**Bench vacuum degassing chamber**

**Who and why**
- Small workshops cast resin, silicone and plaster. Air left in the mix spoils castings.
- They need a pot with a lid that holds a mixing cup under vacuum, run from their own pump.

**Use**
- Takes a cup up to 240 mm across and 200 mm high. Small cups with a 90 mm base must stand level.
- Reaches 10 mbar within 2 minutes, empty, on a 70 L/min pump.
- The user watches the mix from above and can read the vacuum at any time.
- The user can shut off the pump and let air back in separately, each with less than 30 N of hand force. Returning air must not carry dust into the mix.

**Loads and surroundings**
- Full atmospheric pressure from outside, many times a day.
- Carried in two hands when full of washing water: allow 230 N in all.
- 5 to 50 °C, resin vapour, soapy water.

**Size and mass**
- At most 420 mm wide and 450 mm high, without the pump line.
- At most 6 kg complete.

**Must fit**
- Pump inlet: male 1/4 SAE flare, 7/16-20 UNF, up to 1 m away.
- Spare instruments and fittings in this trade have 1/4 inch pipe threads (ISO 228 or ISO 7-1).

**Business**
- 3,000 a year.
- Works cost: €70 or less.
- The maker produces brass fittings and pressed metalware. It cannot anneal steel between pressing steps and has no leak-tight seam welding.

**Design reasoning**

**1. What the atmosphere asks for**

A 240 mm cup needs finger room, so the pot is 275 mm inside. The lid then seals on a 282 mm circle, and the air presses it down with π × 141² × 0.1 = 6.2 kN. That load sizes the pot and lid, and it also means the lid needs no clamps. The hand loads are small beside it: 115 N per handle and 30 N on a valve lever.

**2. A thin pot with an arched floor**

- **Wall.** Stainless 304, 1 mm thick. The thin-cylinder formula, 2.6E(t/D)^2.5 / (L/D − 0.45√(t/D)), gives collapse at 0.46 MPa, 4.6 times the load. At 2 mm the pot would gain about 2.2 kg and break the 6 kg limit.
- **Floor.** A flat, clamped floor held to 150 MPa would need about 2.6 mm: √(0.75 × 0.1 × 117.5² / 150). That means a separate plate and a leak-tight seam, which the maker cannot weld. Instead the floor is drawn in one with the wall and rises 12 mm from a 235 mm standing ring. The air pushes it the way it already arches, so it cannot snap through.
- **Cup's place.** The middle 100 mm is level.
- **Height.** 247 mm. The floor's top (12.9 mm), a 200 mm cup and the fittings hanging 11 mm below the rim leave over 20 mm before anything bends.
- **Rim.** Rolled outward into a 7 mm bead, which hides the cut edge and gives the seal a round crown.

**3. A lid to look through**

Cast acrylic, 25 mm thick. As a simply supported plate it carries 1.26 × 0.1 × (141/25)² = 4 MPa, about double at a hole, and sags about 0.6 mm. At 19 mm the hole would see about 14 MPa, more than the 10 MPa or so that acrylic should bear for long. Polycarbonate of the same thickness is less stiff and would sag about 0.7 mm. Acrylic cut from sheet also suits the cost aim.

**4. A seal that forgives the hand**

An O-ring groove would need the lid placed accurately and would notch the acrylic. I use a silicone U-section stretched over the lid's edge, with flanges 5 mm thick. The rim's crown can wander 7 mm before it leaves the flat acrylic behind the flange. The lid's weight starts the seal and the atmosphere finishes it; I estimate the rim sinks 1.1 mm.

**5. One hole for everything**

Ports in a 1 mm wall would need welded bosses, and separate holes in the lid would each double the stress locally. One 14.5 mm hole feeds a brass cross: gauge on top, pump valve left, vent valve right. The hole lies 42 mm behind the lid's centre line, so the gauge's front stays 19 mm behind the centre and the user can look straight down at the cup.

- The feed tube's 15 mm shoulder lies inside the O-ring. It holds the gap at 1.5 mm, which squeezes the 2 mm cord by 25 %.
- Polyurethane washers keep steel off the acrylic.
- 5 N m on the nut clamps with about 1.8 kN. Friction on two steel faces at least 7 mm out holds 2 × 0.2 × 1,800 × 0.007 = 5.0 N m. Pushing the open vent lever gives 30 N × 0.12 m = 3.6 N m, which takes 1.3 kN of clamping. Polyurethane relaxes, so what it keeps must be measured; if less, the nut needs a spring washer.

**6. Two quarter-turn valves**

Needle valves throttle the air and don't show their state. Bought ball valves with threaded ends would need a barb adapter, one more joint to leak. This maker knows brass, so the bodies are its own: one ends in the hose barb, the other in the filter's port. They share end cap, ball, seats, stem and gland, which helps cost.

- The ball is 15 mm with an 8 mm bore. The end cap's nose stops on a step in the body, so machined lengths, not the fitter's feel, squeeze the PTFE seats by 0.1 mm each.
- Lever edges meet a post on the body at both ends of the quarter turn.
- Both levers point to the back when shut.

**7. The way to the pump and the way back**

The hose is 10 × 16 mm with a steel helix, about 1.2 m long. The narrowest place is the connector's 5 mm bore. Such a hole passes at most about 236 L/min (200 m/s × 19.6 mm²), so a 70 L/min pump still gives about 54 L/min, 1/(1/70 + 1/236). Pump-down takes 14.2/54 × ln 100 = 1.2 minutes. The cost aim rules out a swivel: the connector is one piece. Returning air passes a porous cup in a screwed-in acetal cage.

**8. Making 3,000 a year**

- **Pot:** a blank of about 600 mm for a 276 mm pot is too much for one draw, so it takes three, with a generous 20 mm bottom radius because nothing is annealed between. Then trim, polish and roll the rim.
- **Handles:** 7 mm stainless rod, bent, polished, resistance welded.
- **Lid:** milled from sheet, chamfered, then annealed to relieve cutting stress.
- **Gasket:** moulded round a loose disc, which the rubber must stretch over.
- **Cross and valve bodies:** hot forged in CW617N with one parting plane, then machined.
- **End caps, balls, stems, glands, nut, connector:** turned in C360 brass. Balls are also slotted, ground and chromed.
- **Feed tube:** turned in stainless 304, with a broached key socket.
- **Seats and packing:** turned PTFE.
- **Levers:** 2.5 mm S355, laser cut, bent, zinc plated. TPE grips are moulded on.
- **Filter cage and cap:** moulded acetal, windows open along the pull.
- **Washers:** stamped.
- **Bought:** gauge, hose, clamps, O-ring, flare seal, lock nuts, filter element.

**9. Assembly**

1. Weld the handles to the pot.
2. In each valve body fit a seat, the stem with its packing, and the gland. Slide the ball in at the shut position, then screw the cap home with the second seat.
3. Fit the lever and lock nut.
4. Screw valves, gauge and feed tube into the cross with sealant. Let it cure away from the acrylic.
5. Fit the element and cap to the cage, and screw it in.
6. Stretch the gasket over the lid.
7. Put O-ring and upper washers on the tube, pass it through the lid, add the lower washers, and tighten the nut against an 8 mm key.
8. Fit hose and clamps, lay the lid on, test for leaks.

**10. Check against the brief**

- Cup 240 × 200 mm: met; 275 mm bore, about 220 mm clear height under vacuum. 90 mm base: met at rest, on the 100 mm level middle, which bows up slightly under vacuum; to be tested. A wide pail also bears only there, so it must be centred.
- 10 mbar in 2 minutes: 1.2 by sum; to be tested. The 5 mm bore holds even the largest pump to about 236 L/min.
- Atmospheric load: the wall holds by sum. The floor is the weak spot: I estimate 240 MPa beside the standing ring, above annealed 304's 205, so it relies on hardening from the draw. The drawn steel's yield strength there must be measured; unless it clears 240 MPa, the floor needs a higher arch or thicker sheet. To be tested with repeated cycles, as is the lid's hole at 2 × 1.26 × 0.1 × (141/25)² = 8 MPa in resin vapour. Acrylic should bear no more than about 10 MPa for long, and a cracked lid would burst under the user's face, so the lid must pass that test before release. Cast sheet can run 2.9 mm thin, which gives 10.3 MPa, so the order must set a least thickness.
- View and reading: met; a 242 mm window, partly behind the manifold, and a gauge that is never shut off.
- Hand force under 30 N: about 13 N, 54 mm out on the pump lever, from an estimated 0.7 N m; to be tested.
- Dust: to be tested with the chosen element.
- Width: met, 368 mm of 420 over the handles. Height: met, 413 mm of 450 to the gauge's plug.
- Mass: about 5.6 kg of 6 by sum, but thick lid sheet can add 0.24 kg and bought parts are estimated; to be weighed.
- Carrying: the rod's legs see about 89 MPa of outward bending; the welds on the thin wall are to be tested.
- Pump thread: met. 1 m reach: met; laid nearly straight, the 1.2 m hose leaves just over 1 m beyond the pot's side. Pipe threads: met, G1/4 ports.
- 5 to 50 °C, vapour and soapy water: to be tested. Acetone and alcohol craze the lid, so it needs a warning, which isn't in the model yet.
- €70: not costed. Sheet lid, shared valve parts, bought gauge and one-piece connector serve it.
- Maker's limits: no seam, met. No annealing between draws is planned but not shown to work; a pressing trial must prove that the hardened edge can still be rolled.

Accepted trade-offs: the vent shuts anticlockwise, because both shut levers point back. Without a swivel, the connector must go on the pump before the hose goes on the valve. Nothing guides the lid, and without clamps the pot can never hold pressure.

design.py (build123d, millimetres) builds the pieces and their assembly, and ends with product, the parts list, where each made piece names the folder of its shop programs. Its other words: bodies: what moves as one, the first standing still; joins: how the copies of a body hold; joints: a tree, each at 0 in the pose drawn; holds_by: the pair that keeps a setting, or hand, or load; lifts_off: kept on by its weight, or free to be pulled out; flexible: thin and springy; stops: copies that meet at the end of a range; order: each copy with the way it comes from, and how far; show: about six seconds of the product at work; yearly: how many are made in a year; spec: the ratings, loads, sizes and flows of such a product; fills: oil, gas, sand, potting or vacuum in a vessel, not drawn.

FILE: design.py
"""Vacuum degassing chamber: stainless pot, acrylic lid, brass manifold with two ball valves, gauge, filter and hose."""
import math
from functools import cache

from build123d import *


# Pot and handles
POT_R, POT_H, POT_T, POT_CORNER = 137.5, 247, 1, 20
RIM_R, RIM_CURL = 3.5, 315  # the bead is rolled until its edge lies at the wall
FLOOR_FLAT_R, FLOOR_SLOPE = 50, 20  # the floor arches up from its standing ring to a level middle, to bear the atmosphere
ROD_D, HANDLE_Z, HANDLE_LEG, HANDLE_KNEE, HANDLE_LEAN = 7, POT_H - 76, 30, 12, 70
HANDLE_ARM, HANDLE_CORNER, HANDLE_TURN, HANDLE_BOW = 14, 25, 65, 110

# Lid and its gasket
LID_R, LID_T, LID_CHAMFER = 148.5, 25, 0.5  # the edge inside the gasket
PORT_X, PORT_Y, PORT_D, PORT_CHAMFER = 12, 42, 14.5, 0.5
GASKET_R, GASKET_INNER_R, FLANGE_T = 150, 121, 5  # 60 Shore A
CHANNEL_R, CHANNEL_GRIP = LID_R - 1, 0.3  # the gasket is stretched over the lid
RIM_SQUEEZE = 1.1  # the rim sinks into the lower flange
LID_Z = POT_H - RIM_SQUEEZE + FLANGE_T

# Threads: major diameter, pitch, tap drill
PIPE_D, PIPE_P, PIPE_CORE = 13.16, 1.337, 11.8  # G1/4, ISO 228
PIPE_IN, PIPE_TAPPED, PIPE_DRILLED = 9, 11.1, 13.2  # engagement and depths of a port
RELIEF_D, RELIEF_W = 11.5, 2  # behind a male pipe thread
TAPER, HAND_TIGHT, TAPER_IN, TAPER_L = 1 / 16, 6, 8, 9.7  # R1/4, ISO 7-1: wedged 1.5 turns past hand tight
FLARE_D, FLARE_P, FLARE_CORE = 11.11, 1.27, 9.9  # 1/4 SAE flare, 7/16-20 UNF
CAP_D, CAP_P, CAP_CORE = 20, 1, 19  # M20 x 1
GLAND_D, GLAND_P, GLAND_CORE = 9, 0.75, 8.25  # M9 x 0.75
STEM_D, STEM_P = 6, 1  # M6
BORE = 8  # air passage

# Feedthrough
TUBE_D, TUBE_L, TUBE_THREAD = 14, 55, 12.5
O_RING_BORE, O_RING_CORD = 14.5, 2
SHOULDER_D, SHOULDER_T = 15, 1.5  # inside the O-ring: backs it, and stops the washer at 25 % of squeeze
SHOULDER_TOP = TUBE_L - PIPE_IN
KEY_AF, KEY_DEPTH = 8.1, 8  # socket for the 8 mm hexagon key, ISO 2936, that drives and holds the tube
SOFT_D, SOFT_BORE, SOFT_T, SOFT_FITTED = 22.5, 14, 4, 3.3  # 95 Shore A, squeezed by 1.8 kN: 5 N m on the nut; the upper one seals on the lid
WASHER_D, WASHER_BORE, WASHER_T = 27, 14.2, 1.5
NUT_AF, NUT_H = 19, 9

# Cross
CROSS_END, BOSS_D, BOSS_FROM, BOSS_CONE, BOSS_ROOT, BOSS_CHAMFER = 26, 18.5, 12.5, 2, 11, 0.2
ARM_W, ARM_T = 14, 12
WASHER_TOP = LID_Z + LID_T + SOFT_FITTED + WASHER_T
WASHER_LOW = LID_Z - SOFT_FITTED - WASHER_T
CROSS_Z = WASHER_TOP + SHOULDER_T + CROSS_END

# Valves: origin in the ball, +x away from the cross
VALVE_X = 46
BODY_D, MOUTH_D, MOUTH_X, STEP_X, NOSE_X, NOSE_CHAMFER = 21.5, 23, -15, -4.5, 12, 1.5
WAIST_D, VENT_HEX_X, VENT_END_X, VENT_AF = 18.8, 15, 23, 19
NECK_D, NECK_Z = 12, 18
POST_IN, POST_OUT, POST_W, WEB_W = 8.2, 12, 7, 6
BALL_R, BALL_W, SLOT_W, SLOT_Z = 7.5, 12, 3, 5.5
CAVITY_D, CAVITY_X, CAP_STEP_X, CAP_TAPPED = 15.5, 6, -5.5, 7.9
POCKET_D, SEAT_D, SEAT_FACE, SEAT_BACK = 13, 12.95, 5.3, 7.8
SEAT_SQUEEZE, BACK_SQUEEZE = 0.06, 0.04  # at a seat's cup and back, once the cap's nose is home on the body's step with 20 N m
CAP_THREAD_X, CAP_HEX_X, CAP_AF, CAP_HEX_R = -7.7, -17.5, 14, 8
CAP_END_X, RELIEF_X = CROSS_END - VALVE_X - TAPER_IN, CAP_HEX_X - RELIEF_W
BOX_Z, STEM_BORE, COLLAR_D, COLLAR_T = 9, 6.1, 8.1, 1.2  # stuffing box and the stem's collar
PACKING_T, PACKING_FITTED = 1.28, 1.2  # squeezed by 0.6 N m on the gland
COLLAR_Z = BOX_Z + PACKING_FITTED
GLAND_Z = COLLAR_Z + COLLAR_T + PACKING_FITTED
GLAND_TOP, GLAND_NOSE, GLAND_TAPPED, NOTCH_W, NOTCH_H = 19.2, 1.6, 5, 2, 1.5  # the plain nose passes the run-out of the neck's thread
TANG_W, TANG_Z, TANG_H = 2.8, 5.7, 2.1
STEM_TOP, STEM_AF, STEM_THREAD_Z = 29.5, 4, 20  # the lock nut gets 1 N m over its own drag, which the shoulders of the flats bear
BARB_D, BARB_ROOT, BARB_L, BARB_PITCH, BARB_BORE = 11, 10, 24.5, 6, 7

# Levers: foot of the crank, its angle and rise, reach, start of the grip, side of the tail ear
LEVER_Z, LEVER_T, LEVER_W, LEVER_BEND, LEVER_PLAY = 19.5, 2.5, 11, 3, 0.3
HUB_R, EAR_R, EAR_W = 7, 10.5, 4
GRIP_WALL = 1
PUMP_LEVER = dict(foot=12, angle=40, rise=11, reach=59, bare=9, side=1)
VENT_LEVER = dict(foot=12, angle=50, rise=13.5, reach=74, bare=7, side=-1)

# Filter: z = 0 at its shoulder
CAGE_D, CAGE_L, CAGE_BORE, CAGE_FLOOR, CAGE_DRAFT = 17.5, 35, 14.2, 2, 0.3
WINDOW_W, WINDOW_L, WINDOW_STEP, WINDOW_ZS = 4, 11, 7.5, (9, 22)
FILTER_CAP_R, CATCH_Z, CATCH_W, CATCH_H, CATCH_PROUD = 7.25, 32, 5.5, 2.5, 0.55
DIMPLE_R, DIMPLE_DEPTH = 1.2, 0.5  # sinks the gate's stub in the cap's end
ELEMENT_D, ELEMENT_BORE, ELEMENT_L, ELEMENT_PLAY = 14, 9, 26, 0.4

# Pump connector: z = 0 at its mouth
SLEEVE_D, SLEEVE_L, CONNECTOR_AF, CONNECTOR_L = 18, 10, 19, 22
FLARE_TAPPED, FLARE_FLOOR, FLARE_SEAL_T, FLARE_BORE = 10, 13, 3, 5
TAIL_POINT_Z, DRILL_POINT = 15, 140  # the wider bore of the tail ends behind the floor that backs the seal

# Gauge: origin on the socket's axis, +z toward the reader
CASE_R, BEZEL_R, DIAL_R = 27.5, 31.5, 26.5
CASE_BACK, DIAL_Z, WINDOW_Z, BEZEL_Z = -8.5, 17.5, 20.5, 23
SOCKET_TIP, SOCKET_STUD, SOCKET_AF = -54, 13, 16
GAUGE_Z = CROSS_END - TAPER_IN - SOCKET_TIP
SCALE_ZERO, SCALE_SWEEP = -45, 270
PLUG_R, DIAL_SCREWS = 3, [(-5, -18), (5, -18)]

# Hose 10 x 16: its run round the lid as x, y and height over the cross
HOSE_D, HOSE_BORE, HOSE_GAP, HOSE_STRAIGHT = 16, 10, 10, 17
WIRE_D, WIRE_PITCH = 0.7, 7
HOSE_X = PORT_X - VALVE_X - NOSE_X - HOSE_GAP
HOSE_RUN = [(-116, 20, -5), (-147, -33, -15), (-146, -88, -27), (-91, -150, -46), (-11, -165, -56), (81, -143, -61), (153, -70, -67),
            (161, 35, -71), (81, 135, -72), (-27, 154, -72), (-119, 101, -72), (-155, 10, -70)]
HOSE_END, HOSE_END_WAY = (-162, -98, -64), (0, -1, 0.05)
BAND_W, BAND_T, BAND_BITE = 9, 0.6, 0.2

UP = (Align.CENTER, Align.CENTER, Align.MIN)
ALONG_X = Plane.YX


def half_section(points, plane=Plane.XZ):
    """Closed outline of (radius, place along the axis), ready to revolve."""
    with BuildSketch(plane) as sketch:
        Polygon(*points, align=None)
    return sketch.sketch.faces()


def hex_chamfer(af, face, way):
    """Outline of the 30 degree chamfer on a hexagon's face."""
    r, corner = af / 2 - 0.2, af * 0.6
    return [(r, face), (corner, face + way * (corner - r) * math.tan(math.radians(30)))]


def hexagon(af, start, end):
    with BuildPart() as bar:
        with BuildSketch(Plane.XY.offset(start)):
            RegularPolygon(af / 2, 6, major_radius=False)
        extrude(amount=end - start)
        revolve(half_section([(0, start), *hex_chamfer(af, start, 1), *hex_chamfer(af, end, -1)[::-1], (0, end)]), mode=Mode.INTERSECT)
    return bar.part


def ring(outside, bore, height):
    with BuildPart() as part:
        Cylinder(outside / 2, height, align=UP)
        Hole(bore / 2)
    return part.part


def barb(root):
    """Outline of a tail for 10 mm hose, from its root to its tip."""
    tip, points = root + BARB_L, [(BARB_ROOT / 2, root)]
    for k in (3, 2, 1):
        crest = tip - 1 - k * BARB_PITCH
        points += [(BARB_ROOT / 2, crest - 0.6), (BARB_D / 2, crest)]
    return points + [(BARB_ROOT / 2 - 0.3, tip)]


def taper_r(length):
    return (PIPE_D + (length - HAND_TIGHT) * TAPER) / 2


def taper_stud(tip, end):
    """Outline of an R1/4 thread, from its tip to its end."""
    return [(taper_r(0) - 0.9, tip), (taper_r(0.9), tip + math.copysign(0.9, end - tip)), (taper_r(abs(end - tip)), end)]


def port(mouth):
    """Inside outline of a G1/4 port, from its floor to its mouth."""
    floor, tapped = mouth - PIPE_DRILLED, mouth - PIPE_TAPPED
    return [(BORE / 2, floor), (PIPE_CORE / 2, floor), (PIPE_CORE / 2, tapped), (PIPE_D / 2, tapped), (PIPE_D / 2, mouth)]


def make_pot(curl=RIM_CURL):
    """With less curl, the rest of the bead is still a straight skirt."""
    bead, knuckle = RIM_R - POT_T / 2, POT_CORNER + POT_T / 2
    span, slope = POT_R - POT_CORNER - FLOOR_FLAT_R, math.radians(FLOOR_SLOPE)
    level = POT_T / 2 + span * math.tan(slope / 2)
    with BuildPart() as pot:
        with BuildSketch(Plane.XZ):
            with BuildLine():
                floor = Line((0, level), (FLOOR_FLAT_R, level))
                arch = JernArc(floor @ 1, floor % 1, span / math.sin(slope) - knuckle, -FLOOR_SLOPE)
                corner = JernArc(arch @ 1, arch % 1, knuckle, 90 + FLOOR_SLOPE)
                wall = Line(corner @ 1, (POT_R + POT_T / 2, POT_H - RIM_R))
                rim = JernArc(wall @ 1, wall % 1, bead, -curl)
                if curl < RIM_CURL:
                    Line(rim @ 1, rim @ 1 + rim % 1 * bead * math.radians(RIM_CURL - curl))
            trace(line_width=POT_T)
        revolve()
    return pot.part


HANDLE_Y = HANDLE_CORNER + (HANDLE_BOW - HANDLE_CORNER) * math.cos(math.radians(HANDLE_TURN))
HANDLE_START = (math.sqrt((POT_R + POT_T + ROD_D / 2) ** 2 - HANDLE_Y**2), -HANDLE_Y, HANDLE_Z)


def make_handle():
    with BuildLine(Plane.XZ.offset(HANDLE_Y)) as leg:
        x, _, z = HANDLE_START
        Line((x, z), (x, z + HANDLE_LEG))
        JernArc((x, z + HANDLE_LEG), (0, 1), HANDLE_KNEE, -HANDLE_LEAN)
    with BuildLine() as bow:
        arm = Line((0, 0), (HANDLE_ARM, 0))
        corner = JernArc(arm @ 1, arm % 1, HANDLE_CORNER, HANDLE_TURN)
        JernArc(corner @ 1, corner % 1, HANDLE_BOW, 90 - HANDLE_TURN)
    knee = Pos(leg.vertices().sort_by(Axis.Z)[-1]) * Rot(0, HANDLE_LEAN - 90, 0)
    with BuildPart() as handle:
        with BuildSketch(Plane(HANDLE_START)):
            Circle(ROD_D / 2)
        sweep(path=Wire(leg.edges() + (knee * bow.line).edges()))
        mirror(about=Plane.XZ)
    return handle.part


def make_lid():
    with BuildPart() as lid:
        Cylinder(LID_R, LID_T, align=UP)
        chamfer(lid.edges().filter_by(GeomType.CIRCLE), LID_CHAMFER)
        with Locations((PORT_X, PORT_Y)):
            Hole(PORT_D / 2)
        chamfer(lid.edges(Select.LAST).filter_by(GeomType.CIRCLE), PORT_CHAMFER)
    return lid.part


def make_rim_gasket():
    low, high = CHANNEL_GRIP - FLANGE_T, LID_T - CHANNEL_GRIP + FLANGE_T
    with BuildPart() as gasket:
        with BuildSketch(Plane.XZ) as channel:
            Polygon((GASKET_INNER_R, low), (GASKET_R, low), (GASKET_R, high), (GASKET_INNER_R, high), align=None)
            fillet(channel.vertices(), 0.6)
            with Locations((0, CHANNEL_GRIP)):
                Rectangle(CHANNEL_R, LID_T - 2 * CHANNEL_GRIP, align=Align.MIN, mode=Mode.SUBTRACT)
            chamfer(channel.vertices().filter_by_position(Axis.X, CHANNEL_R - 0.1, CHANNEL_R + 0.1), LID_CHAMFER)
        revolve()
    return gasket.part


TUBE_NUT_END = [(PIPE_D / 2 - 0.9, 0), (PIPE_D / 2, 0.9), (PIPE_D / 2, TUBE_THREAD + 1.5), (TUBE_D / 2, TUBE_THREAD + 3),
                (TUBE_D / 2, SHOULDER_TOP - SHOULDER_T), (SHOULDER_D / 2, SHOULDER_TOP - SHOULDER_T)]
TUBE_RELIEF = [(SHOULDER_D / 2, SHOULDER_TOP), (RELIEF_D / 2, SHOULDER_TOP), (RELIEF_D / 2, SHOULDER_TOP + RELIEF_W), (PIPE_D / 2, SHOULDER_TOP + RELIEF_W)]
TUBE_CROSS_END = [(PIPE_D / 2 - 0.9, TUBE_L), (PIPE_D / 2, TUBE_L - 0.9)]


def make_feed_tube():
    with BuildPart() as tube:
        revolve(half_section([(BORE / 2, 0), *TUBE_NUT_END, *TUBE_RELIEF, *TUBE_CROSS_END[::-1], (BORE / 2, TUBE_L)]))
        with BuildSketch():
            RegularPolygon(KEY_AF / 2, 6, major_radius=False)
        extrude(amount=KEY_DEPTH, mode=Mode.SUBTRACT)
    return tube.part


def make_feed_nut():
    with BuildPart() as nut:
        add(hexagon(NUT_AF, 0, NUT_H))
        Hole(PIPE_D / 2)
    return nut.part


def make_soft_washer():
    return ring(SOFT_D, SOFT_BORE, SOFT_T)


def make_washer():
    return ring(WASHER_D, WASHER_BORE, WASHER_T)


def make_o_ring(bore, cord):
    with BuildPart() as o_ring:
        Torus((bore + cord) / 2, cord / 2)
    return o_ring.part


def cross_form(boss):
    """Two crossing arms with flat faces, and the given boss outline on each of their ends."""
    with BuildPart() as form:
        with Locations(Plane.XY, Plane.YZ):
            Cylinder(ARM_W / 2, 2 * BOSS_FROM + 1)
        Box(2 * CROSS_END, ARM_T, 2 * CROSS_END, mode=Mode.INTERSECT)
        fillet(form.edges().filter_by(GeomType.ELLIPSE), 2)
        end = revolve(half_section([(0, BOSS_FROM - BOSS_CONE), (BOSS_ROOT / 2, BOSS_FROM - BOSS_CONE), *boss]), mode=Mode.PRIVATE)
        add([end.rotate(Axis.Y, angle) for angle in range(0, 360, 90)])
    return form.part


BOSS_OUTLINE = [(BOSS_D / 2, BOSS_FROM), (BOSS_D / 2, CROSS_END - BOSS_CHAMFER), (BOSS_D / 2 - BOSS_CHAMFER, CROSS_END)]


def make_cross():
    with BuildPart() as cross:
        add(cross_form([*BOSS_OUTLINE, (0, CROSS_END)]))
        passage = [*port(CROSS_END), (0, CROSS_END)]
        for plane, axis in ((Plane.XZ, Axis.Z), (Plane.ZX, Axis.X)):
            revolve(half_section([(r, -a) for r, a in passage[::-1]] + passage, plane), axis, mode=Mode.SUBTRACT)
    return cross.part


MOUTH_CHAMFER = [(MOUTH_D / 2 - 0.5, MOUTH_X), (MOUTH_D / 2, MOUTH_X + 0.5)]
BODY_OUTLINE = [(MOUTH_D / 2, MOUTH_X), (MOUTH_D / 2, STEP_X - 0.8), (BODY_D / 2, STEP_X), (BODY_D / 2, NOSE_X - NOSE_CHAMFER)]
BODY_INSIDE = [(CAP_CORE / 2, CAP_STEP_X), (CAVITY_D / 2, CAP_STEP_X), (CAVITY_D / 2, CAVITY_X), (POCKET_D / 2, CAVITY_X), (POCKET_D / 2, SEAT_BACK)]


def valve_form(end):
    """Barrel that runs on into the given outline, with the neck, the stop post and its web."""
    with BuildPart() as form:
        revolve(half_section([(0, MOUTH_X), *BODY_OUTLINE, *end], ALONG_X), Axis.X)
        Cylinder(NECK_D / 2, NECK_Z, align=UP)
        for near, far, top, width in ((POST_IN, POST_OUT, LEVER_Z + LEVER_T, POST_W), (0, POST_IN + 1, NECK_Z - 0.5, WEB_W)):
            with BuildSketch(Plane.XZ):
                Polygon((-far, 0), (-near, 0), (-near, top), (-far, top), align=None)
            extrude(amount=width / 2, both=True, taper=4)
    return form.part


def valve_room():
    """What is machined away: the mouth's chamfer, and behind it the cap thread, ball cavity, seat pocket and stuffing box."""
    tapped, gland = MOUTH_X + CAP_TAPPED, NECK_Z - GLAND_TAPPED
    with BuildPart() as room:
        revolve(half_section([*MOUTH_CHAMFER, (MOUTH_D / 2 + 1, MOUTH_X)], ALONG_X), Axis.X)
        revolve(half_section([(0, MOUTH_X), (CAP_D / 2, MOUTH_X), (CAP_D / 2, tapped), (CAP_CORE / 2, tapped), *BODY_INSIDE, (0, SEAT_BACK)], ALONG_X), Axis.X)
        for d, floor in ((STEM_BORE, 0), (GLAND_CORE, BOX_Z), (GLAND_D, gland)):
            with Locations((0, 0, floor)):
                Cylinder(d / 2, NECK_Z - floor, align=UP)
    return room.part


def make_pump_valve_body():
    with BuildPart() as body:
        add(valve_form([(BODY_D / 2 - NOSE_CHAMFER, NOSE_X), *barb(NOSE_X), (0, NOSE_X + BARB_L)]))
        add(valve_room(), mode=Mode.SUBTRACT)
        with Locations(Plane.YZ):
            Hole(BARB_BORE / 2)
    return body.part


def vent_form():
    with BuildPart() as form:
        add(valve_form([(WAIST_D / 2, NOSE_X), (WAIST_D / 2, VENT_HEX_X + 1), (0, VENT_HEX_X + 1)]))
        add(hexagon(VENT_AF, VENT_HEX_X, VENT_END_X).rotate(Axis.Y, 90))
    return form.part


def make_vent_valve_body():
    with BuildPart() as body:
        add(vent_form())
        add(valve_room(), mode=Mode.SUBTRACT)
        revolve(half_section([(0, 0), (BORE / 2, 0), *port(VENT_END_X), (0, VENT_END_X)], ALONG_X), Axis.X, mode=Mode.SUBTRACT)
    return body.part


CAP_STUD = taper_stud(CAP_END_X, RELIEF_X)
CAP_RELIEF = [(RELIEF_D / 2, RELIEF_X), (RELIEF_D / 2, CAP_HEX_X)]
CAP_HEAD = [(CAP_HEX_R, CAP_HEX_X), (CAP_HEX_R, MOUTH_X), (CAP_D / 2 - 0.6, MOUTH_X), (CAP_D / 2, MOUTH_X + 0.6)]
CAP_NOSE = [(CAP_CORE / 2 - 0.25, CAP_STEP_X), (CAP_CORE / 2 - 0.25, CAP_THREAD_X), (CAP_D / 2, CAP_THREAD_X - 0.75)]  # bears on the body's step
CAP_POCKET = [(POCKET_D / 2, CAP_STEP_X), (POCKET_D / 2, -SEAT_BACK)]


def make_end_cap():
    with BuildPart() as cap:
        revolve(half_section([(BORE / 2, CAP_END_X), *CAP_STUD, *CAP_RELIEF, *CAP_HEAD, *CAP_NOSE[::-1], *CAP_POCKET, (BORE / 2, -SEAT_BACK)], ALONG_X), Axis.X)
        with BuildSketch(Plane.YZ.offset(CAP_HEX_X)):
            Circle(CAP_D / 2)
            RegularPolygon(CAP_AF / 2, 6, major_radius=False, rotation=30, mode=Mode.SUBTRACT)
        extrude(amount=MOUTH_X - CAP_HEX_X, mode=Mode.SUBTRACT)
    return cap.part


def make_ball():
    """Shut, the slot lies along the flow, so that the ball floats against its seat."""
    with BuildPart() as ball:
        Sphere(BALL_R, rotation=(0, 90, 0))
        Box(BALL_W, 3 * BALL_R, 3 * BALL_R, mode=Mode.INTERSECT)
        with Locations(Plane.YZ):
            Hole(BORE / 2)
        with Locations((0, 0, SLOT_Z)):
            Box(SLOT_W, 2 * BALL_R, BALL_R, align=UP, mode=Mode.SUBTRACT)
    return ball.part


def make_seat():
    with BuildPart() as seat:
        with Locations(Plane.YZ.offset(SEAT_FACE)):
            add(ring(SEAT_D, BORE, SEAT_BACK + BACK_SQUEEZE - SEAT_FACE))
        with Locations((-SEAT_SQUEEZE, 0, 0)):
            Sphere(BALL_R, rotation=(0, 90, 0), mode=Mode.SUBTRACT)
    return seat.part


def flats(af, start, height):
    """What two flats square to x take away."""
    with BuildPart() as waste:
        with Locations((0, 0, start)), GridLocations(af + 5, 0, 2, 1):
            Box(5, 12, height, align=UP)
    return waste.part


STEM_OUTLINE = [(STEM_D / 2 - 0.7, STEM_TOP), (STEM_D / 2, STEM_TOP - 0.7), (STEM_D / 2, COLLAR_Z + COLLAR_T), (COLLAR_D / 2, COLLAR_Z + COLLAR_T)]
STEM_FOOT = [(STEM_D / 2 - 0.2, TANG_Z), (STEM_D / 2, TANG_Z + 0.4), (STEM_D / 2, COLLAR_Z), (COLLAR_D / 2, COLLAR_Z)]


def make_stem():
    """The tang turns the ball, the collar runs between two packing rings, and two flats take the lever."""
    with BuildPart() as stem:
        revolve(half_section([(0, STEM_TOP), *STEM_OUTLINE, *STEM_FOOT[::-1], (0, TANG_Z)]))
        add(flats(TANG_W, TANG_Z, TANG_H), mode=Mode.SUBTRACT)
        add(flats(STEM_AF, LEVER_Z, STEM_TOP - LEVER_Z), mode=Mode.SUBTRACT)
    return stem.part


def make_packing():
    """Seals the stem in the stuffing box and bears its collar."""
    return ring(GLAND_CORE, STEM_D, PACKING_T)


GLAND_OUTLINE = [(COLLAR_D / 2, GLAND_Z), (COLLAR_D / 2, GLAND_Z + GLAND_NOSE), (GLAND_D / 2, GLAND_Z + GLAND_NOSE + 0.5), (GLAND_D / 2, GLAND_TOP)]


def make_gland():
    """Its nose presses the packing. A tubular key in the two notches tightens it, and takes up wear."""
    with BuildPart() as gland:
        revolve(half_section([(STEM_BORE / 2, GLAND_Z), *GLAND_OUTLINE, (STEM_BORE / 2, GLAND_TOP)]))
        with Locations((0, 0, GLAND_TOP - NOTCH_H)):
            Box(2 * GLAND_D, NOTCH_W, NOTCH_H, align=UP, mode=Mode.SUBTRACT)
    return gland.part


def crank(lever):
    """Corners of a lever's middle line, as x and z."""
    z, run = LEVER_Z + LEVER_T / 2, lever["rise"] / math.tan(math.radians(lever["angle"]))
    return [(-EAR_R - 1, z), (lever["foot"], z), (lever["foot"] + run, z + lever["rise"]), (lever["reach"] + 1, z + lever["rise"])]


def lever_plan(reach, side):
    """A shoulder meets the post when the valve is shut, the tail ear when it is open."""
    face, back, root = POST_W / 2, POST_W / 2 + EAR_W, EAR_R - 1
    with BuildSketch() as plan:
        Circle(HUB_R)
        SlotCenterPoint(((reach - LEVER_W / 2) / 2, 0), (0, 0), LEVER_W)
        Polygon((face, -EAR_R), (back, -EAR_R), (root, -LEVER_W / 2), (root, LEVER_W / 2), (back, EAR_R), (face, EAR_R), align=None)
        Polygon(*[(x, y * side) for x, y in ((-EAR_R, face), (face, face), (face, EAR_R), (-EAR_R, back))][::side], align=None)
        fillet(plan.vertices().filter_by(lambda v: v.X < EAR_R), 0.6)
        with BuildSketch(mode=Mode.SUBTRACT):
            Circle((STEM_D + LEVER_PLAY) / 2)
            Rectangle(STEM_AF + LEVER_PLAY, 2 * STEM_D, mode=Mode.INTERSECT)
    return plan.sketch


def make_lever(lever):
    with BuildPart() as part:
        with BuildLine(Plane.XZ):
            FilletPolyline(*crank(lever), radius=LEVER_BEND + LEVER_T / 2)
        with BuildSketch(Plane.YZ.offset(-EAR_R - 1)), Locations((0, LEVER_Z + LEVER_T / 2)):
            Rectangle(3 * EAR_R, LEVER_T)
        sweep()
        extrude(lever_plan(lever["reach"], lever["side"]), 2 * LEVER_Z, dir=(0, 0, 1), mode=Mode.INTERSECT)
    return part.part


def make_grip(lever):
    _, foot, knee, _ = (Vector(x, 0, z) for x, z in crank(lever))
    slope = (knee - foot).normalized()
    start, end = foot + slope * lever["bare"], Vector(lever["reach"] - LEVER_W / 2, 0, knee.Z)
    width, height = LEVER_W + 2 * GRIP_WALL, LEVER_T + 2 * GRIP_WALL
    with BuildPart() as grip:
        with BuildLine():
            FilletPolyline(start, knee, end, radius=LEVER_BEND + LEVER_T / 2)
        with BuildSketch(Plane(start, x_dir=(0, 1, 0), z_dir=slope)):
            SlotOverall(width, height)
        sweep()
        with BuildSketch(Plane(end, x_dir=(0, 1, 0), z_dir=(1, 0, 0))):
            SlotOverall(width, height)
            split(bisect_by=Plane.YZ, keep=Keep.BOTTOM)
        revolve(axis=Axis(end, (0, 0, 1)), revolution_arc=180)
        add(make_lever(lever), mode=Mode.SUBTRACT)
    return grip.part


def make_lock_nut():
    """ISO 7040, M6."""
    with BuildPart() as nut:
        add(hexagon(10, 0, 5.2))
        Cylinder(4.7, 7, align=UP)
        fillet(nut.edges().group_by(Axis.Z)[-1], 0.8)
        Hole(STEM_D / 2)
    return nut.part


CAGE_OUTLINE = [(PIPE_D / 2, -PIPE_IN), (PIPE_D / 2, 0), (CAGE_D / 2, 0), (CAGE_D / 2, CAGE_L - 0.5), (CAGE_D / 2 - 0.5, CAGE_L)]
CAGE_INSIDE = [(BORE / 2, -PIPE_IN), (BORE / 2 + 0.2, CAGE_FLOOR), (CAGE_BORE / 2, CAGE_FLOOR), (CAGE_BORE / 2 + CAGE_DRAFT, CAGE_L)]


def make_filter_cage():
    with BuildPart() as cage:
        revolve(half_section(CAGE_OUTLINE + CAGE_INSIDE[::-1]))
        for side in (Plane.XZ, Plane.XZ.rotated((0, 0, 180))):  # six windows round, all open along y
            with BuildSketch(side.offset(2)):
                for z in WINDOW_ZS:
                    with Locations((0, z)), GridLocations(WINDOW_STEP, 0, 3, 1):
                        RectangleRounded(WINDOW_W, WINDOW_L, 0.8)
                with Locations((0, CATCH_Z - CATCH_H / 2)):
                    Rectangle(CATCH_W, CATCH_H)
            extrude(amount=CAGE_D / 2, taper=-1, mode=Mode.SUBTRACT)
    return cage.part


def make_filter_cap():
    r, low, wall = FILTER_CAP_R, CAGE_FLOOR + ELEMENT_L + ELEMENT_PLAY, 1.3  # its rim keeps the element in
    dimple = [(DIMPLE_R + 2 * DIMPLE_DEPTH, CAGE_L), (DIMPLE_R, CAGE_L - DIMPLE_DEPTH), (0, CAGE_L - DIMPLE_DEPTH)]
    with BuildPart() as cap:
        revolve(half_section([(r - 0.5, CATCH_Z - 2), (r - 0.1, CATCH_Z - 2), (r + CATCH_PROUD, CATCH_Z - 0.5), (r + CATCH_PROUD, CATCH_Z), (r - 0.5, CATCH_Z)]))
        Box(CATCH_W - 0.6, 2 * CAGE_D, CAGE_L, align=UP, mode=Mode.INTERSECT)
        revolve(half_section([(r - wall, low), (r - 0.1, low), (r, CATCH_Z), (r - 0.1, CAGE_L), *dimple,
                              *[(x, z - wall) for x, z in dimple[::-1]], (r - wall - 0.1, CAGE_L - wall)]))
    return cap.part


def make_filter_element():
    """A porous cup, which the incoming air presses mouth down on the cage's floor."""
    with BuildPart() as element:
        Cylinder(ELEMENT_D / 2, ELEMENT_L, align=UP)
        offset(amount=(ELEMENT_BORE - ELEMENT_D) / 2, openings=element.faces().sort_by(Axis.Z)[0])
    return element.part


SLEEVE_OUTLINE = [(SLEEVE_D / 2 - 0.5, 0), (SLEEVE_D / 2, 0.5), (SLEEVE_D / 2, SLEEVE_L)]


def make_connector():
    """One piece: it is screwed onto the pump before the hose's other end goes on the valve."""
    with BuildPart() as connector:
        revolve(half_section([(0, 0), *SLEEVE_OUTLINE, *barb(CONNECTOR_L), (0, CONNECTOR_L + BARB_L)]))
        add(hexagon(CONNECTOR_AF, SLEEVE_L, CONNECTOR_L))
        Hole(FLARE_BORE / 2)
        full, tip = TAIL_POINT_Z + BARB_BORE / 2 / math.tan(math.radians(DRILL_POINT / 2)), CONNECTOR_L + BARB_L
        revolve(half_section([(0, TAIL_POINT_Z), (BARB_BORE / 2, full), (BARB_BORE / 2, tip), (0, tip)]), mode=Mode.SUBTRACT)
        Cylinder(FLARE_CORE / 2, FLARE_FLOOR, align=UP, mode=Mode.SUBTRACT)
        Cylinder(FLARE_D / 2, FLARE_TAPPED, align=UP, mode=Mode.SUBTRACT)  # 1/4 SAE flare, female
    return connector.part


def make_flare_seal():
    """Sticks in the connector until the pump's flare cone squeezes it."""
    return ring(FLARE_CORE + 0.7, FLARE_BORE, FLARE_SEAL_T)


def make_gauge_case():
    with BuildPart() as case:
        with BuildSketch(Plane.XZ) as section:
            Polygon((0, CASE_BACK), (CASE_R, CASE_BACK), (CASE_R, DIAL_Z), (BEZEL_R, DIAL_Z), (BEZEL_R, BEZEL_Z - 2), (DIAL_R + 1.5, BEZEL_Z),
                    (DIAL_R, BEZEL_Z), (DIAL_R, DIAL_Z - 0.5), (0, DIAL_Z - 0.5), align=None)
            fillet(section.vertices().filter_by(lambda v: v.X > CASE_R or v.X > 0 > v.Y), 1.5)
        revolve()
        with Locations(Plane.ZX.offset(CASE_R)):
            Hole(PLUG_R, 4)
        with Locations((0, 0, DIAL_Z)), Locations(*DIAL_SCREWS):
            Hole(1, 5)
    return case.part


def make_gauge_socket():
    with BuildPart() as socket:
        revolve(half_section([(0, SOCKET_TIP), *taper_stud(SOCKET_TIP, SOCKET_TIP + TAPER_L), (0, SOCKET_TIP + TAPER_L)], Plane.XY), Axis.Y)
        with Locations(Rot(-90, 0, 0)):
            add(hexagon(SOCKET_AF, SOCKET_TIP + SOCKET_STUD, 4 - CASE_R))
            with Locations((0, 0, SOCKET_TIP)):
                Cylinder(PIPE_CORE / 2, SOCKET_STUD, align=UP)
                Cylinder(1.5, 15, align=UP, mode=Mode.SUBTRACT)
        Cylinder(CASE_R, CASE_R, mode=Mode.SUBTRACT)
    return socket.part


def make_gauge_dial():
    with BuildPart() as dial:
        with BuildSketch(Plane.XY.offset(DIAL_Z)):
            Circle(DIAL_R)
            for radius, count, length, width in ((22, 61, 2, 0.3), (22.8, 7, 3.6, 0.7), (19.2, 51, 2, 0.3), (18.4, 6, 3.6, 0.7)):  # inHg outside, bar inside
                with PolarLocations(radius, count, SCALE_ZERO, SCALE_SWEEP, endpoint=True):
                    Rectangle(length, width, mode=Mode.SUBTRACT)
            with Locations(*DIAL_SCREWS):
                Circle(1.1, mode=Mode.SUBTRACT)
        extrude(amount=-0.5)
        with Locations(Rot(0, 0, SCALE_ZERO) * Pos(15, -1.35, DIAL_Z)):  # the pointer's stop pin
            Cylinder(0.8, 2.2, align=UP)
    return dial.part


def make_dial_screw():
    with BuildPart() as screw:
        Cylinder(2, 1, align=UP)
        fillet(screw.edges().group_by(Axis.Z)[-1], 0.6)
        with Locations((0, 0, 1)), PolarLocations(0, 2, angular_range=180):
            Box(2.4, 0.5, 1.2, mode=Mode.SUBTRACT)
        with Locations((0, 0, -3)):
            Cylinder(1, 3, align=UP)
    return screw.part


def make_gauge_pointer():
    with BuildPart() as pointer:
        with BuildSketch(Plane.XY.offset(DIAL_Z + 1.6).rotated((0, 0, SCALE_ZERO))):
            Polygon((-13, 2), (-13, -2), (0, -1), (23, -0.2), (23, 0.2), (0, 1), align=None)
        extrude(amount=0.5)
        with Locations((0, 0, DIAL_Z)):
            Cylinder(2.6, 2.6, align=UP)
    return pointer.part


def make_gauge_window():
    with BuildPart() as window, Locations((0, 0, WINDOW_Z)):
        Cylinder(DIAL_R, 2, align=UP)
    return window.part


def make_gauge_plug():
    with BuildPart() as plug:
        outline = [(0, -2), (6, -2), (6, 1), (4.5, 2), (1.5, 2.3), (1.5, 5.5), (0, 5.5)]
        revolve(half_section([(r, CASE_R + h) for r, h in outline], Plane.XY), Axis.Y)
        Cylinder(CASE_R, CASE_R, mode=Mode.SUBTRACT)
        with Locations(Plane.ZX.offset(CASE_R - 1)):
            Cylinder(PLUG_R + 0.2, 4)
    return plug.part


def lengths(curve, count):
    return [curve.trim(k / count, (k + 1) / count) for k in range(count)]


def hose_path():
    start, end, way = Vector(HOSE_X, PORT_Y, 0), Vector(HOSE_END), Vector(HOSE_END_WAY).normalized()
    first, last = Edge.make_line(start, start - (HOSE_STRAIGHT, 0, 0)), Edge.make_line(end - way * BARB_L, end)
    run = Edge.make_spline([first @ 1, *HOSE_RUN, last @ 0], [first % 1, way], scale=False)
    return Wire([first, *lengths(run, 24), last])


def make_hose():
    path = hose_path()
    with BuildPart() as hose:
        with BuildSketch(Plane(path @ 0, z_dir=path % 0)):
            Circle(HOSE_D / 2)
            Circle(HOSE_BORE / 2, mode=Mode.SUBTRACT)
        sweep(path=path, clean=False)
        add(make_hose_wire(), clean=False, mode=Mode.SUBTRACT)
    return hose.part


@cache
def make_hose_wire():
    """The steel helix in the middle of the hose's wall."""
    path, points = hose_path(), []
    count = round(path.length / WIRE_PITCH) * 8
    for k in range(count + 1):
        way = path % (k / count)
        spoke = way.cross(Vector(0, 0, 1)).normalized().rotate(Axis((0, 0, 0), way), 45 * k)
        points.append(path @ (k / count) + spoke * (HOSE_D + HOSE_BORE) / 4)
    helix = Edge.make_spline(points)
    with BuildPart() as wire:
        with BuildSketch(Plane(helix @ 0, z_dir=helix % 0)):
            Rectangle(WIRE_D, WIRE_D)
        sweep(path=Wire(lengths(helix, 60)), is_frenet=True, clean=False)
    return wire.part


def make_hose_clamp():
    inner = HOSE_D / 2 - BAND_BITE
    screw = Plane.XZ.shift_origin((inner + 4.6, 0, 0))
    with BuildPart() as clamp:
        Cylinder(inner + BAND_T, BAND_W)
        with PolarLocations(inner, 14, 50, 220):
            Box(3, 1, BAND_W - 3.5, mode=Mode.SUBTRACT)
        with Locations((inner + 1.5, 0, 0)):
            Box(4, 11, BAND_W + 1.5)  # saddle
            Box(BAND_T, 14, BAND_W, align=(Align.CENTER, Align.MIN, Align.CENTER))  # tail of the band
        with Locations(screw):
            Cylinder(4.2, 13)
            Cylinder(2.2, 17)
            add(hexagon(7, 8, 13))
            with Locations((0, 0, 13)):
                Box(1.2, 9, 3, mode=Mode.SUBTRACT)
        Hole(inner)
    return clamp.part


# Places: both valves shut, the pointer at zero
CROSS = Pos(PORT_X, PORT_Y, CROSS_Z)
PUMP, VENT = CROSS * Pos(-VALVE_X, 0, 0) * Rot(0, 0, 180), CROSS * Pos(VALVE_X, 0, 0)
PUMP_SHUT, VENT_SHUT = PUMP * Rot(0, 0, -90), VENT * Rot(0, 0, 90)
FILTER = VENT * Pos(VENT_END_X, 0, 0) * Rot(0, 90, 0)
GAUGE = CROSS * Pos(0, 0, GAUGE_Z) * Rot(90, 0, 0)
CONNECTOR = Pos(0, 0, CROSS_Z) * Plane(HOSE_END, x_dir=Vector(0, 0, 1).cross(Vector(HOSE_END_WAY)), z_dir=-Vector(HOSE_END_WAY)).offset(-CONNECTOR_L).location


def feed(z):
    return Pos(PORT_X, PORT_Y, z)

if __name__ == "__main__":
    handle, soft_washer, washer, clamp, dial_screw = make_handle(), make_soft_washer(), make_washer(), make_hose_clamp(), make_dial_screw()
    end_cap, seat, ball, stem, gland = make_end_cap(), make_seat(), make_ball(), make_stem(), make_gland()
    packing, lock_nut = make_packing(), make_lock_nut()
    valves, rotors = (PUMP, VENT), (PUMP_SHUT, VENT_SHUT)
    assembly = Compound(children=[
        Pos(0, 0, 0) * make_pot(),  # Pot-1
        *[Rot(0, 0, angle) * handle for angle in (0, 180)],  # Handle
        Pos(0, 0, LID_Z) * make_lid(),  # Lid-1
        Pos(0, 0, LID_Z) * make_rim_gasket(),  # Rim gasket-1
        CROSS * make_cross(),  # Cross-1
        feed(WASHER_TOP + SHOULDER_T - SHOULDER_TOP) * make_feed_tube(),  # Feed tube-1
        feed(WASHER_TOP + SHOULDER_T / 2) * make_o_ring(O_RING_BORE, O_RING_CORD),  # Feed O-ring-1
        *[feed(z) * washer for z in (WASHER_TOP - WASHER_T, WASHER_LOW)],  # Washer
        *[feed(z - (SOFT_T - SOFT_FITTED) / 2) * soft_washer for z in (LID_Z + LID_T, LID_Z - SOFT_FITTED)],  # Soft washer
        feed(WASHER_LOW - NUT_H) * make_feed_nut(),  # Feed nut-1
        PUMP * make_pump_valve_body(),  # Pump valve body-1
        VENT * make_vent_valve_body(),  # Vent valve body-1
        *[valve * end_cap for valve in valves],  # End cap
        *[valve * Rot(0, 0, angle) * seat for valve in valves for angle in (0, 180)],  # Seat
        *[valve * gland for valve in valves],  # Gland
        *[rotor * ball for rotor in rotors],  # Ball
        *[rotor * stem for rotor in rotors],  # Stem
        *[valve * Pos(0, 0, z - (PACKING_T - PACKING_FITTED) / 2) * packing for valve in valves for z in (BOX_Z, COLLAR_Z + COLLAR_T)],  # Packing
        *[rotor * Pos(0, 0, LEVER_Z + LEVER_T) * lock_nut for rotor in rotors],  # Lock nut
        PUMP_SHUT * make_lever(PUMP_LEVER),  # Pump lever-1
        VENT_SHUT * make_lever(VENT_LEVER),  # Vent lever-1
        PUMP_SHUT * make_grip(PUMP_LEVER),  # Pump grip-1
        VENT_SHUT * make_grip(VENT_LEVER),  # Vent grip-1
        FILTER * make_filter_cage(),  # Filter cage-1
        FILTER * make_filter_cap(),  # Filter cap-1
        FILTER * Pos(0, 0, CAGE_FLOOR) * make_filter_element(),  # Filter element-1
        GAUGE * make_gauge_socket(),  # Gauge socket-1
        GAUGE * make_gauge_case(),  # Gauge case-1
        GAUGE * make_gauge_dial(),  # Gauge dial-1
        *[GAUGE * Pos(x, y, DIAL_Z) * dial_screw for x, y in DIAL_SCREWS],  # Dial screw
        GAUGE * make_gauge_pointer(),  # Gauge pointer-1
        GAUGE * make_gauge_window(),  # Gauge window-1
        GAUGE * make_gauge_plug(),  # Gauge plug-1
        Pos(0, 0, CROSS_Z) * make_hose(),  # Hose-1
        Pos(0, 0, CROSS_Z) * make_hose_wire(),  # Hose wire-1
        Pos(HOSE_X - 7.5, PORT_Y, CROSS_Z) * Rot(-58, 0, 0) * Rot(0, -90, 0) * clamp,  # Hose clamp-1
        CONNECTOR * Pos(0, 0, CONNECTOR_L + 7) * Rot(0, 0, 30) * clamp,  # Hose clamp-2
        CONNECTOR * make_connector(),  # Connector-1
        CONNECTOR * Pos(0, 0, FLARE_FLOOR - FLARE_SEAL_T) * make_flare_seal(),  # Flare seal-1
    ])


def made(folder, material, finish, *threads):
    return {"folder": folder, "material": material, "finish": finish, "threads": threads}


def thread(male, d, pitch, start, end, axis=(0, 0, 1)):
    return {"male": male, "d": d, "pitch": pitch, "from": Vector(axis) * start, "to": Vector(axis) * end}


def put(*copies, way=None, travel=60):
    return {"put": copies, "from": way, "travel": travel} if way else {"put": copies}


def valve_steps(name, n, mouth):
    """Builds a valve in its shut position; mouth is the way to its end cap."""
    return {"group": f"{name} valve", "steps": [
        put(f"{name} valve body-1"), put(f"Seat-{2 * n - 1}", way=mouth),
        {"group": f"{name} stem", "steps": [put(f"Stem-{n}"), put(f"Packing-{2 * n - 1}", way=-Z), put(f"Packing-{2 * n}", way=Z)]},
        put(f"@{name} stem", way=Z), put(f"Gland-{n}", way=Z), put(f"Ball-{n}", way=mouth),
        {"group": f"{name} cap", "steps": [put(f"End cap-{n}"), put(f"Seat-{2 * n}", way=-mouth)]},
        put(f"@{name} cap", way=mouth),
        {"group": f"{name} lever", "steps": [put(f"{name} lever-1"), put(f"{name} grip-1", way=Y)]},
        put(f"@{name} lever", way=Z), put(f"Lock nut-{n}", way=Z)]}


X, Y, Z = Vector(1, 0, 0), Vector(0, 1, 0), Vector(0, 0, 1)
GAUGE_UNIT = "pressure gauge 55, vacuum -1 to 0 bar, glycerine filled, R1/4 below"
HOSE_UNIT = "vacuum hose 10 x 16, soft PVC with steel wire helix"
GAUGE_COPIES = ["Gauge socket-1", "Gauge case-1", "Gauge dial-1", "Dial screw-1", "Dial screw-2", "Gauge window-1", "Gauge plug-1"]
BODY_THREADS = [thread(False, CAP_D, CAP_P, MOUTH_X, MOUTH_X + CAP_TAPPED, X), thread(False, GLAND_D, GLAND_P, NECK_Z, NECK_Z - GLAND_TAPPED)]
CHAMBER = feed(WASHER_LOW - NUT_H).position
PTFE_RINGS = [f"{name}-{n}" for name in ("Seat", "Packing") for n in (1, 2, 3, 4)]
IN_VACUUM = [*(f"{name}-1" for name in ("Pot", "Lid", "Rim gasket", "Feed tube", "Feed nut", "Cross", "Gauge socket", "Pump valve body", "Vent valve body",
                                        "Feed O-ring", "Hose", "Connector", "Flare seal")),
             *(f"{name}-{n}" for name in ("End cap", "Ball", "Stem", "Soft washer", "Washer") for n in (1, 2)), *PTFE_RINGS]

product = {
    "name": "Vacuum degassing chamber",
    "yearly": 3000,
    "pieces": {
        "Pot": made("pot", "stainless steel 304", "polished stainless steel"),
        "Handle": made("handle", "stainless steel 304", "polished stainless steel"),
        "Lid": made("lid", "acrylic", "clear"),
        "Rim gasket": made("rim_gasket", "silicone", "#e01b1b rubber"),
        "Cross": made("cross", "brass CW617N", "brass", *[thread(False, PIPE_D, PIPE_P, CROSS_END, CROSS_END - PIPE_TAPPED, way) for way in (X, -X, Z, -Z)]),
        "Feed tube": made("feed_tube", "stainless steel 304", "stainless steel",
                          thread(True, PIPE_D, PIPE_P, 0, TUBE_THREAD), thread(True, PIPE_D, PIPE_P, TUBE_L, SHOULDER_TOP + RELIEF_W)),
        "Feed nut": made("feed_nut", "brass C360", "brass", thread(False, PIPE_D, PIPE_P, 0, NUT_H)),
        "Washer": made("washer", "stainless steel 304", "polished stainless steel"),
        "Soft washer": made("soft_washer", "rubber PU", "#dcdcd8 rubber"),
        "Pump valve body": made("pump_valve_body", "brass CW617N", "brass", *BODY_THREADS),
        "Vent valve body": made("vent_valve_body", "brass CW617N", "brass", *BODY_THREADS, thread(False, PIPE_D, PIPE_P, VENT_END_X, VENT_END_X - PIPE_TAPPED, X)),
        "End cap": made("end_cap", "brass C360", "brass", thread(True, CAP_D, CAP_P, CAP_THREAD_X, MOUTH_X, X), thread(True, PIPE_D, PIPE_P, CAP_END_X, RELIEF_X, X)),
        "Ball": made("ball", "brass C360", "chrome"),
        "Seat": made("seat", "PTFE", "white plastic"),
        "Stem": made("stem", "brass C360", "brass", thread(True, STEM_D, STEM_P, STEM_TOP, STEM_THREAD_Z)),
        "Packing": made("packing", "PTFE", "white plastic"),
        "Gland": made("gland", "brass C360", "brass", thread(True, GLAND_D, GLAND_P, GLAND_Z + GLAND_NOSE, GLAND_TOP)),
        "Pump lever": made("pump_lever", "structural steel S355", "zinc steel"),
        "Vent lever": made("vent_lever", "structural steel S355", "zinc steel"),
        "Pump grip": made("pump_grip", "TPE", "#1f8a35 plastic"),
        "Vent grip": made("vent_grip", "TPE", "#dc4028 plastic"),
        "Filter cage": made("filter_cage", "acetal (POM)", "#0c72dc plastic", thread(True, PIPE_D, PIPE_P, -PIPE_IN, 0)),
        "Filter cap": made("filter_cap", "acetal (POM)", "#0c72dc plastic"),
        "Connector": made("connector", "brass C360", "brass", thread(False, FLARE_D, FLARE_P, 0, FLARE_TAPPED)),
        "Lock nut": {"bought": "ISO7040 M6", "material": "stainless steel 304", "finish": "stainless steel"},
        "Feed O-ring": {"bought": f"ORING {O_RING_BORE}x{O_RING_CORD}", "material": "silicone", "finish": "#c0281e rubber"},
        "Flare seal": {"bought": "gasket for 1/4 SAE flare hose", "material": "rubber NBR", "finish": "black rubber", "grams": 0.2},
        "Filter element": {"bought": "porous PE filter cup 14 x 9 x 26", "material": "HDPE", "finish": "white plastic", "grams": 1.5},
        "Hose": {"bought": HOSE_UNIT, "material": "TPE", "finish": "clear", "grams": 180, "flexible": True},
        "Hose wire": {"bought": HOSE_UNIT, "material": "spring steel", "finish": "zinc steel", "grams": 37, "flexible": True},
        "Hose clamp": {"bought": "worm drive hose clip 12 to 20 x 9, slotted band", "material": "stainless steel 304", "finish": "stainless steel", "grams": 12},
        "Gauge socket": {"bought": GAUGE_UNIT, "material": "brass", "finish": "brass", "grams": 37,
                         "threads": [thread(True, PIPE_D, PIPE_P, SOCKET_TIP, SOCKET_TIP + TAPER_L, Y)]},
        "Gauge case": {"bought": GAUGE_UNIT, "material": "stainless steel 304", "finish": "polished stainless steel", "grams": 110,
                       "threads": [{"male": False, "d": 2, "pitch": 0.4, "from": [x, y, DIAL_Z - 0.5], "to": [x, y, DIAL_Z - 4]} for x, y in DIAL_SCREWS]},
        "Gauge dial": {"bought": GAUGE_UNIT, "material": "aluminium", "finish": "white paint", "grams": 3},
        "Dial screw": {"bought": GAUGE_UNIT, "material": "stainless steel 304", "finish": "stainless steel", "grams": 0.1, "threads": [thread(True, 2, 0.4, 0, -3)]},
        "Gauge pointer": {"bought": GAUGE_UNIT, "material": "aluminium", "finish": "black paint", "grams": 0.2},
        "Gauge window": {"bought": GAUGE_UNIT, "material": "PC", "finish": "clear", "grams": 6},
        "Gauge plug": {"bought": GAUGE_UNIT, "material": "rubber NBR", "finish": "black rubber", "grams": 0.4},
    },
    "bodies": {
        "pot": ["Pot-1", "Handle-1", "Handle-2"],
        "lid": [*(f"{name}-1" for name in ("Lid", "Rim gasket", "Cross", "Feed tube", "Feed O-ring", "Feed nut", "Pump valve body", "Vent valve body",
                                           "Filter cage", "Filter cap", "Filter element", "Hose", "Hose wire", "Connector", "Flare seal")),
                *(f"{name}-{n}" for name in ("Washer", "Soft washer", "End cap", "Gland", "Hose clamp") for n in (1, 2)), *PTFE_RINGS, *GAUGE_COPIES],
        "pump rotor": ["Ball-1", "Stem-1", "Lock nut-1", "Pump lever-1", "Pump grip-1"],
        "vent rotor": ["Ball-2", "Stem-2", "Lock nut-2", "Vent lever-1", "Vent grip-1"],
        "pointer": ["Gauge pointer-1"],
    },
    "joins": [
        ["Handle-1", "Pot-1", "weld"], ["Handle-2", "Pot-1", "weld"],  # resistance welded along the legs
        ["Pump grip-1", "Pump lever-1", "overmould"], ["Vent grip-1", "Vent lever-1", "overmould"],
        ["Filter cap-1", "Filter cage-1", "snap"], ["Flare seal-1", "Connector-1", "press"],
        ["Hose-1", "Pump valve body-1", "press"], ["Hose-1", "Connector-1", "press"],  # stretched over barbs
        ["Gauge window-1", "Gauge case-1", "crimp"], ["Gauge plug-1", "Gauge case-1", "press"],
        ["Hose clamp-1", "Hose-1", "clamp"], ["Hose clamp-2", "Hose-1", "clamp"],
        # The taper threads wedge tight, and anaerobic sealant fills their crests. It is cured before the manifold meets the acrylic.
        *[[copy, "Cross-1", "glue"] for copy in ("End cap-1", "End cap-2", "Gauge socket-1")],
        ["End cap-1", "Pump valve body-1", "glue"], ["End cap-2", "Vent valve body-1", "glue"], ["Feed tube-1", "Cross-1", "glue"],  # screwed home with the same sealant
    ],
    "joints": [
        # Its weight keeps the lid on the rim, with no guide, and the hands lift it off once the pot is vented
        {"name": "lift", "type": "slide", "on": "pot", "moves": "lid", "at": [0, 0, POT_H], "axis": Z, "range": [0, 80], "lifts_off": True, "holds_by": "hand"},
        {"name": "pump valve", "type": "hinge", "on": "lid", "moves": "pump rotor", "at": PUMP.position, "axis": Z, "range": [0, 90], "holds_by": ["Seat-1", "Ball-1"]},
        {"name": "vent valve", "type": "hinge", "on": "lid", "moves": "vent rotor", "at": VENT.position, "axis": -Z, "range": [0, 90], "holds_by": ["Seat-3", "Ball-2"]},
        {"name": "reading", "type": "hinge", "on": "lid", "moves": "pointer", "at": GAUGE.position, "axis": -Y, "range": [0, SCALE_SWEEP], "holds_by": "load"},
    ],
    "stops": [{"joint": f"{name.lower()} valve", "at": at, "between": [f"{name} lever-1", f"{name} valve body-1"]} for name in ("Pump", "Vent") for at in (0, 90)],
    "fills": [{"in": "Pot-1", "of": "vacuum", "litres": 14.2}],
    "order": [
        put("Pot-1"), put("Handle-1", way=X), put("Handle-2", way=-X),
        {"group": "lid", "steps": [
            put("Cross-1"),
            valve_steps("Pump", 1, X), put("@Pump valve", way=-X),
            valve_steps("Vent", 2, -X), put("@Vent valve", way=X),
            put(*GAUGE_COPIES, "Gauge pointer-1", way=Z),
            {"group": "filter", "steps": [put("Filter cage-1"), put("Filter element-1", way=X), put("Filter cap-1", way=X)]},
            put("@filter", way=X),
            *[put(copy, way=-Z) for copy in ("Feed tube-1", "Feed O-ring-1", "Washer-1", "Soft washer-1")],
            {"group": "disc", "steps": [put("Lid-1"), put("Rim gasket-1", way=Z)]},
            *[put(copy, way=-Z) for copy in ("@disc", "Soft washer-2", "Washer-2", "Feed nut-1")],
            {"group": "hose", "steps": [put("Hose-1", "Hose wire-1"), put("Hose clamp-1", way=X, travel=25),
                                        *[put(copy, way=HOSE_END_WAY, travel=30) for copy in ("Hose clamp-2", "Connector-1", "Flare seal-1")]]},
            put("@hose", way=-X, travel=25)]},
        put("@lid", way=Z),
    ],
    "show": [
        {"move": {"pump valve": 90}, "seconds": 0.8}, {"move": {"reading": 260}, "seconds": 1.5}, {"move": {"pump valve": 0}, "seconds": 0.8},
        {"move": {"vent valve": 90}, "seconds": 0.8}, {"move": {"reading": 0}, "seconds": 1.2}, {"move": {"lift": 70}, "seconds": 1},
    ],
    "spec": {
        "grams": 5600, "mbar": 10, "bar": -1, "range_c": [5, 50], "meets": ["air", "resin vapour"],
        "vacuum": IN_VACUUM, "wetted": IN_VACUUM,
        "mates": [["Connector-1", "7/16-20", CONNECTOR.position, HOSE_END_WAY], ["Cross-1", "G1/4", CROSS.position + Z * CROSS_END, Z],
                  ["Vent valve body-1", "G1/4", FILTER.position, X]],
        "loads": [{"in": "Pot-1", "bar": -1}, {"joint": "pump valve", "newtons": 30}, {"joint": "vent valve", "newtons": 30},
                  *[{"on": f"Handle-{n}", "newtons": 115, "way": Z} for n in (1, 2)]],  # carried full of water
        "flows": [
            {"of": "air", "bar": -1, "in": CHAMBER, "out": (CONNECTOR * Pos(0, 0, 3)).position, "open": {"pump valve": 90}, "shut": {"pump valve": 0}, "bore": 4.8},
            {"of": "air", "bar": -1, "in": FILTER.position, "out": CHAMBER, "open": {"vent valve": 90}, "shut": {"vent valve": 0}, "bore": 7},
        ],
    },
}
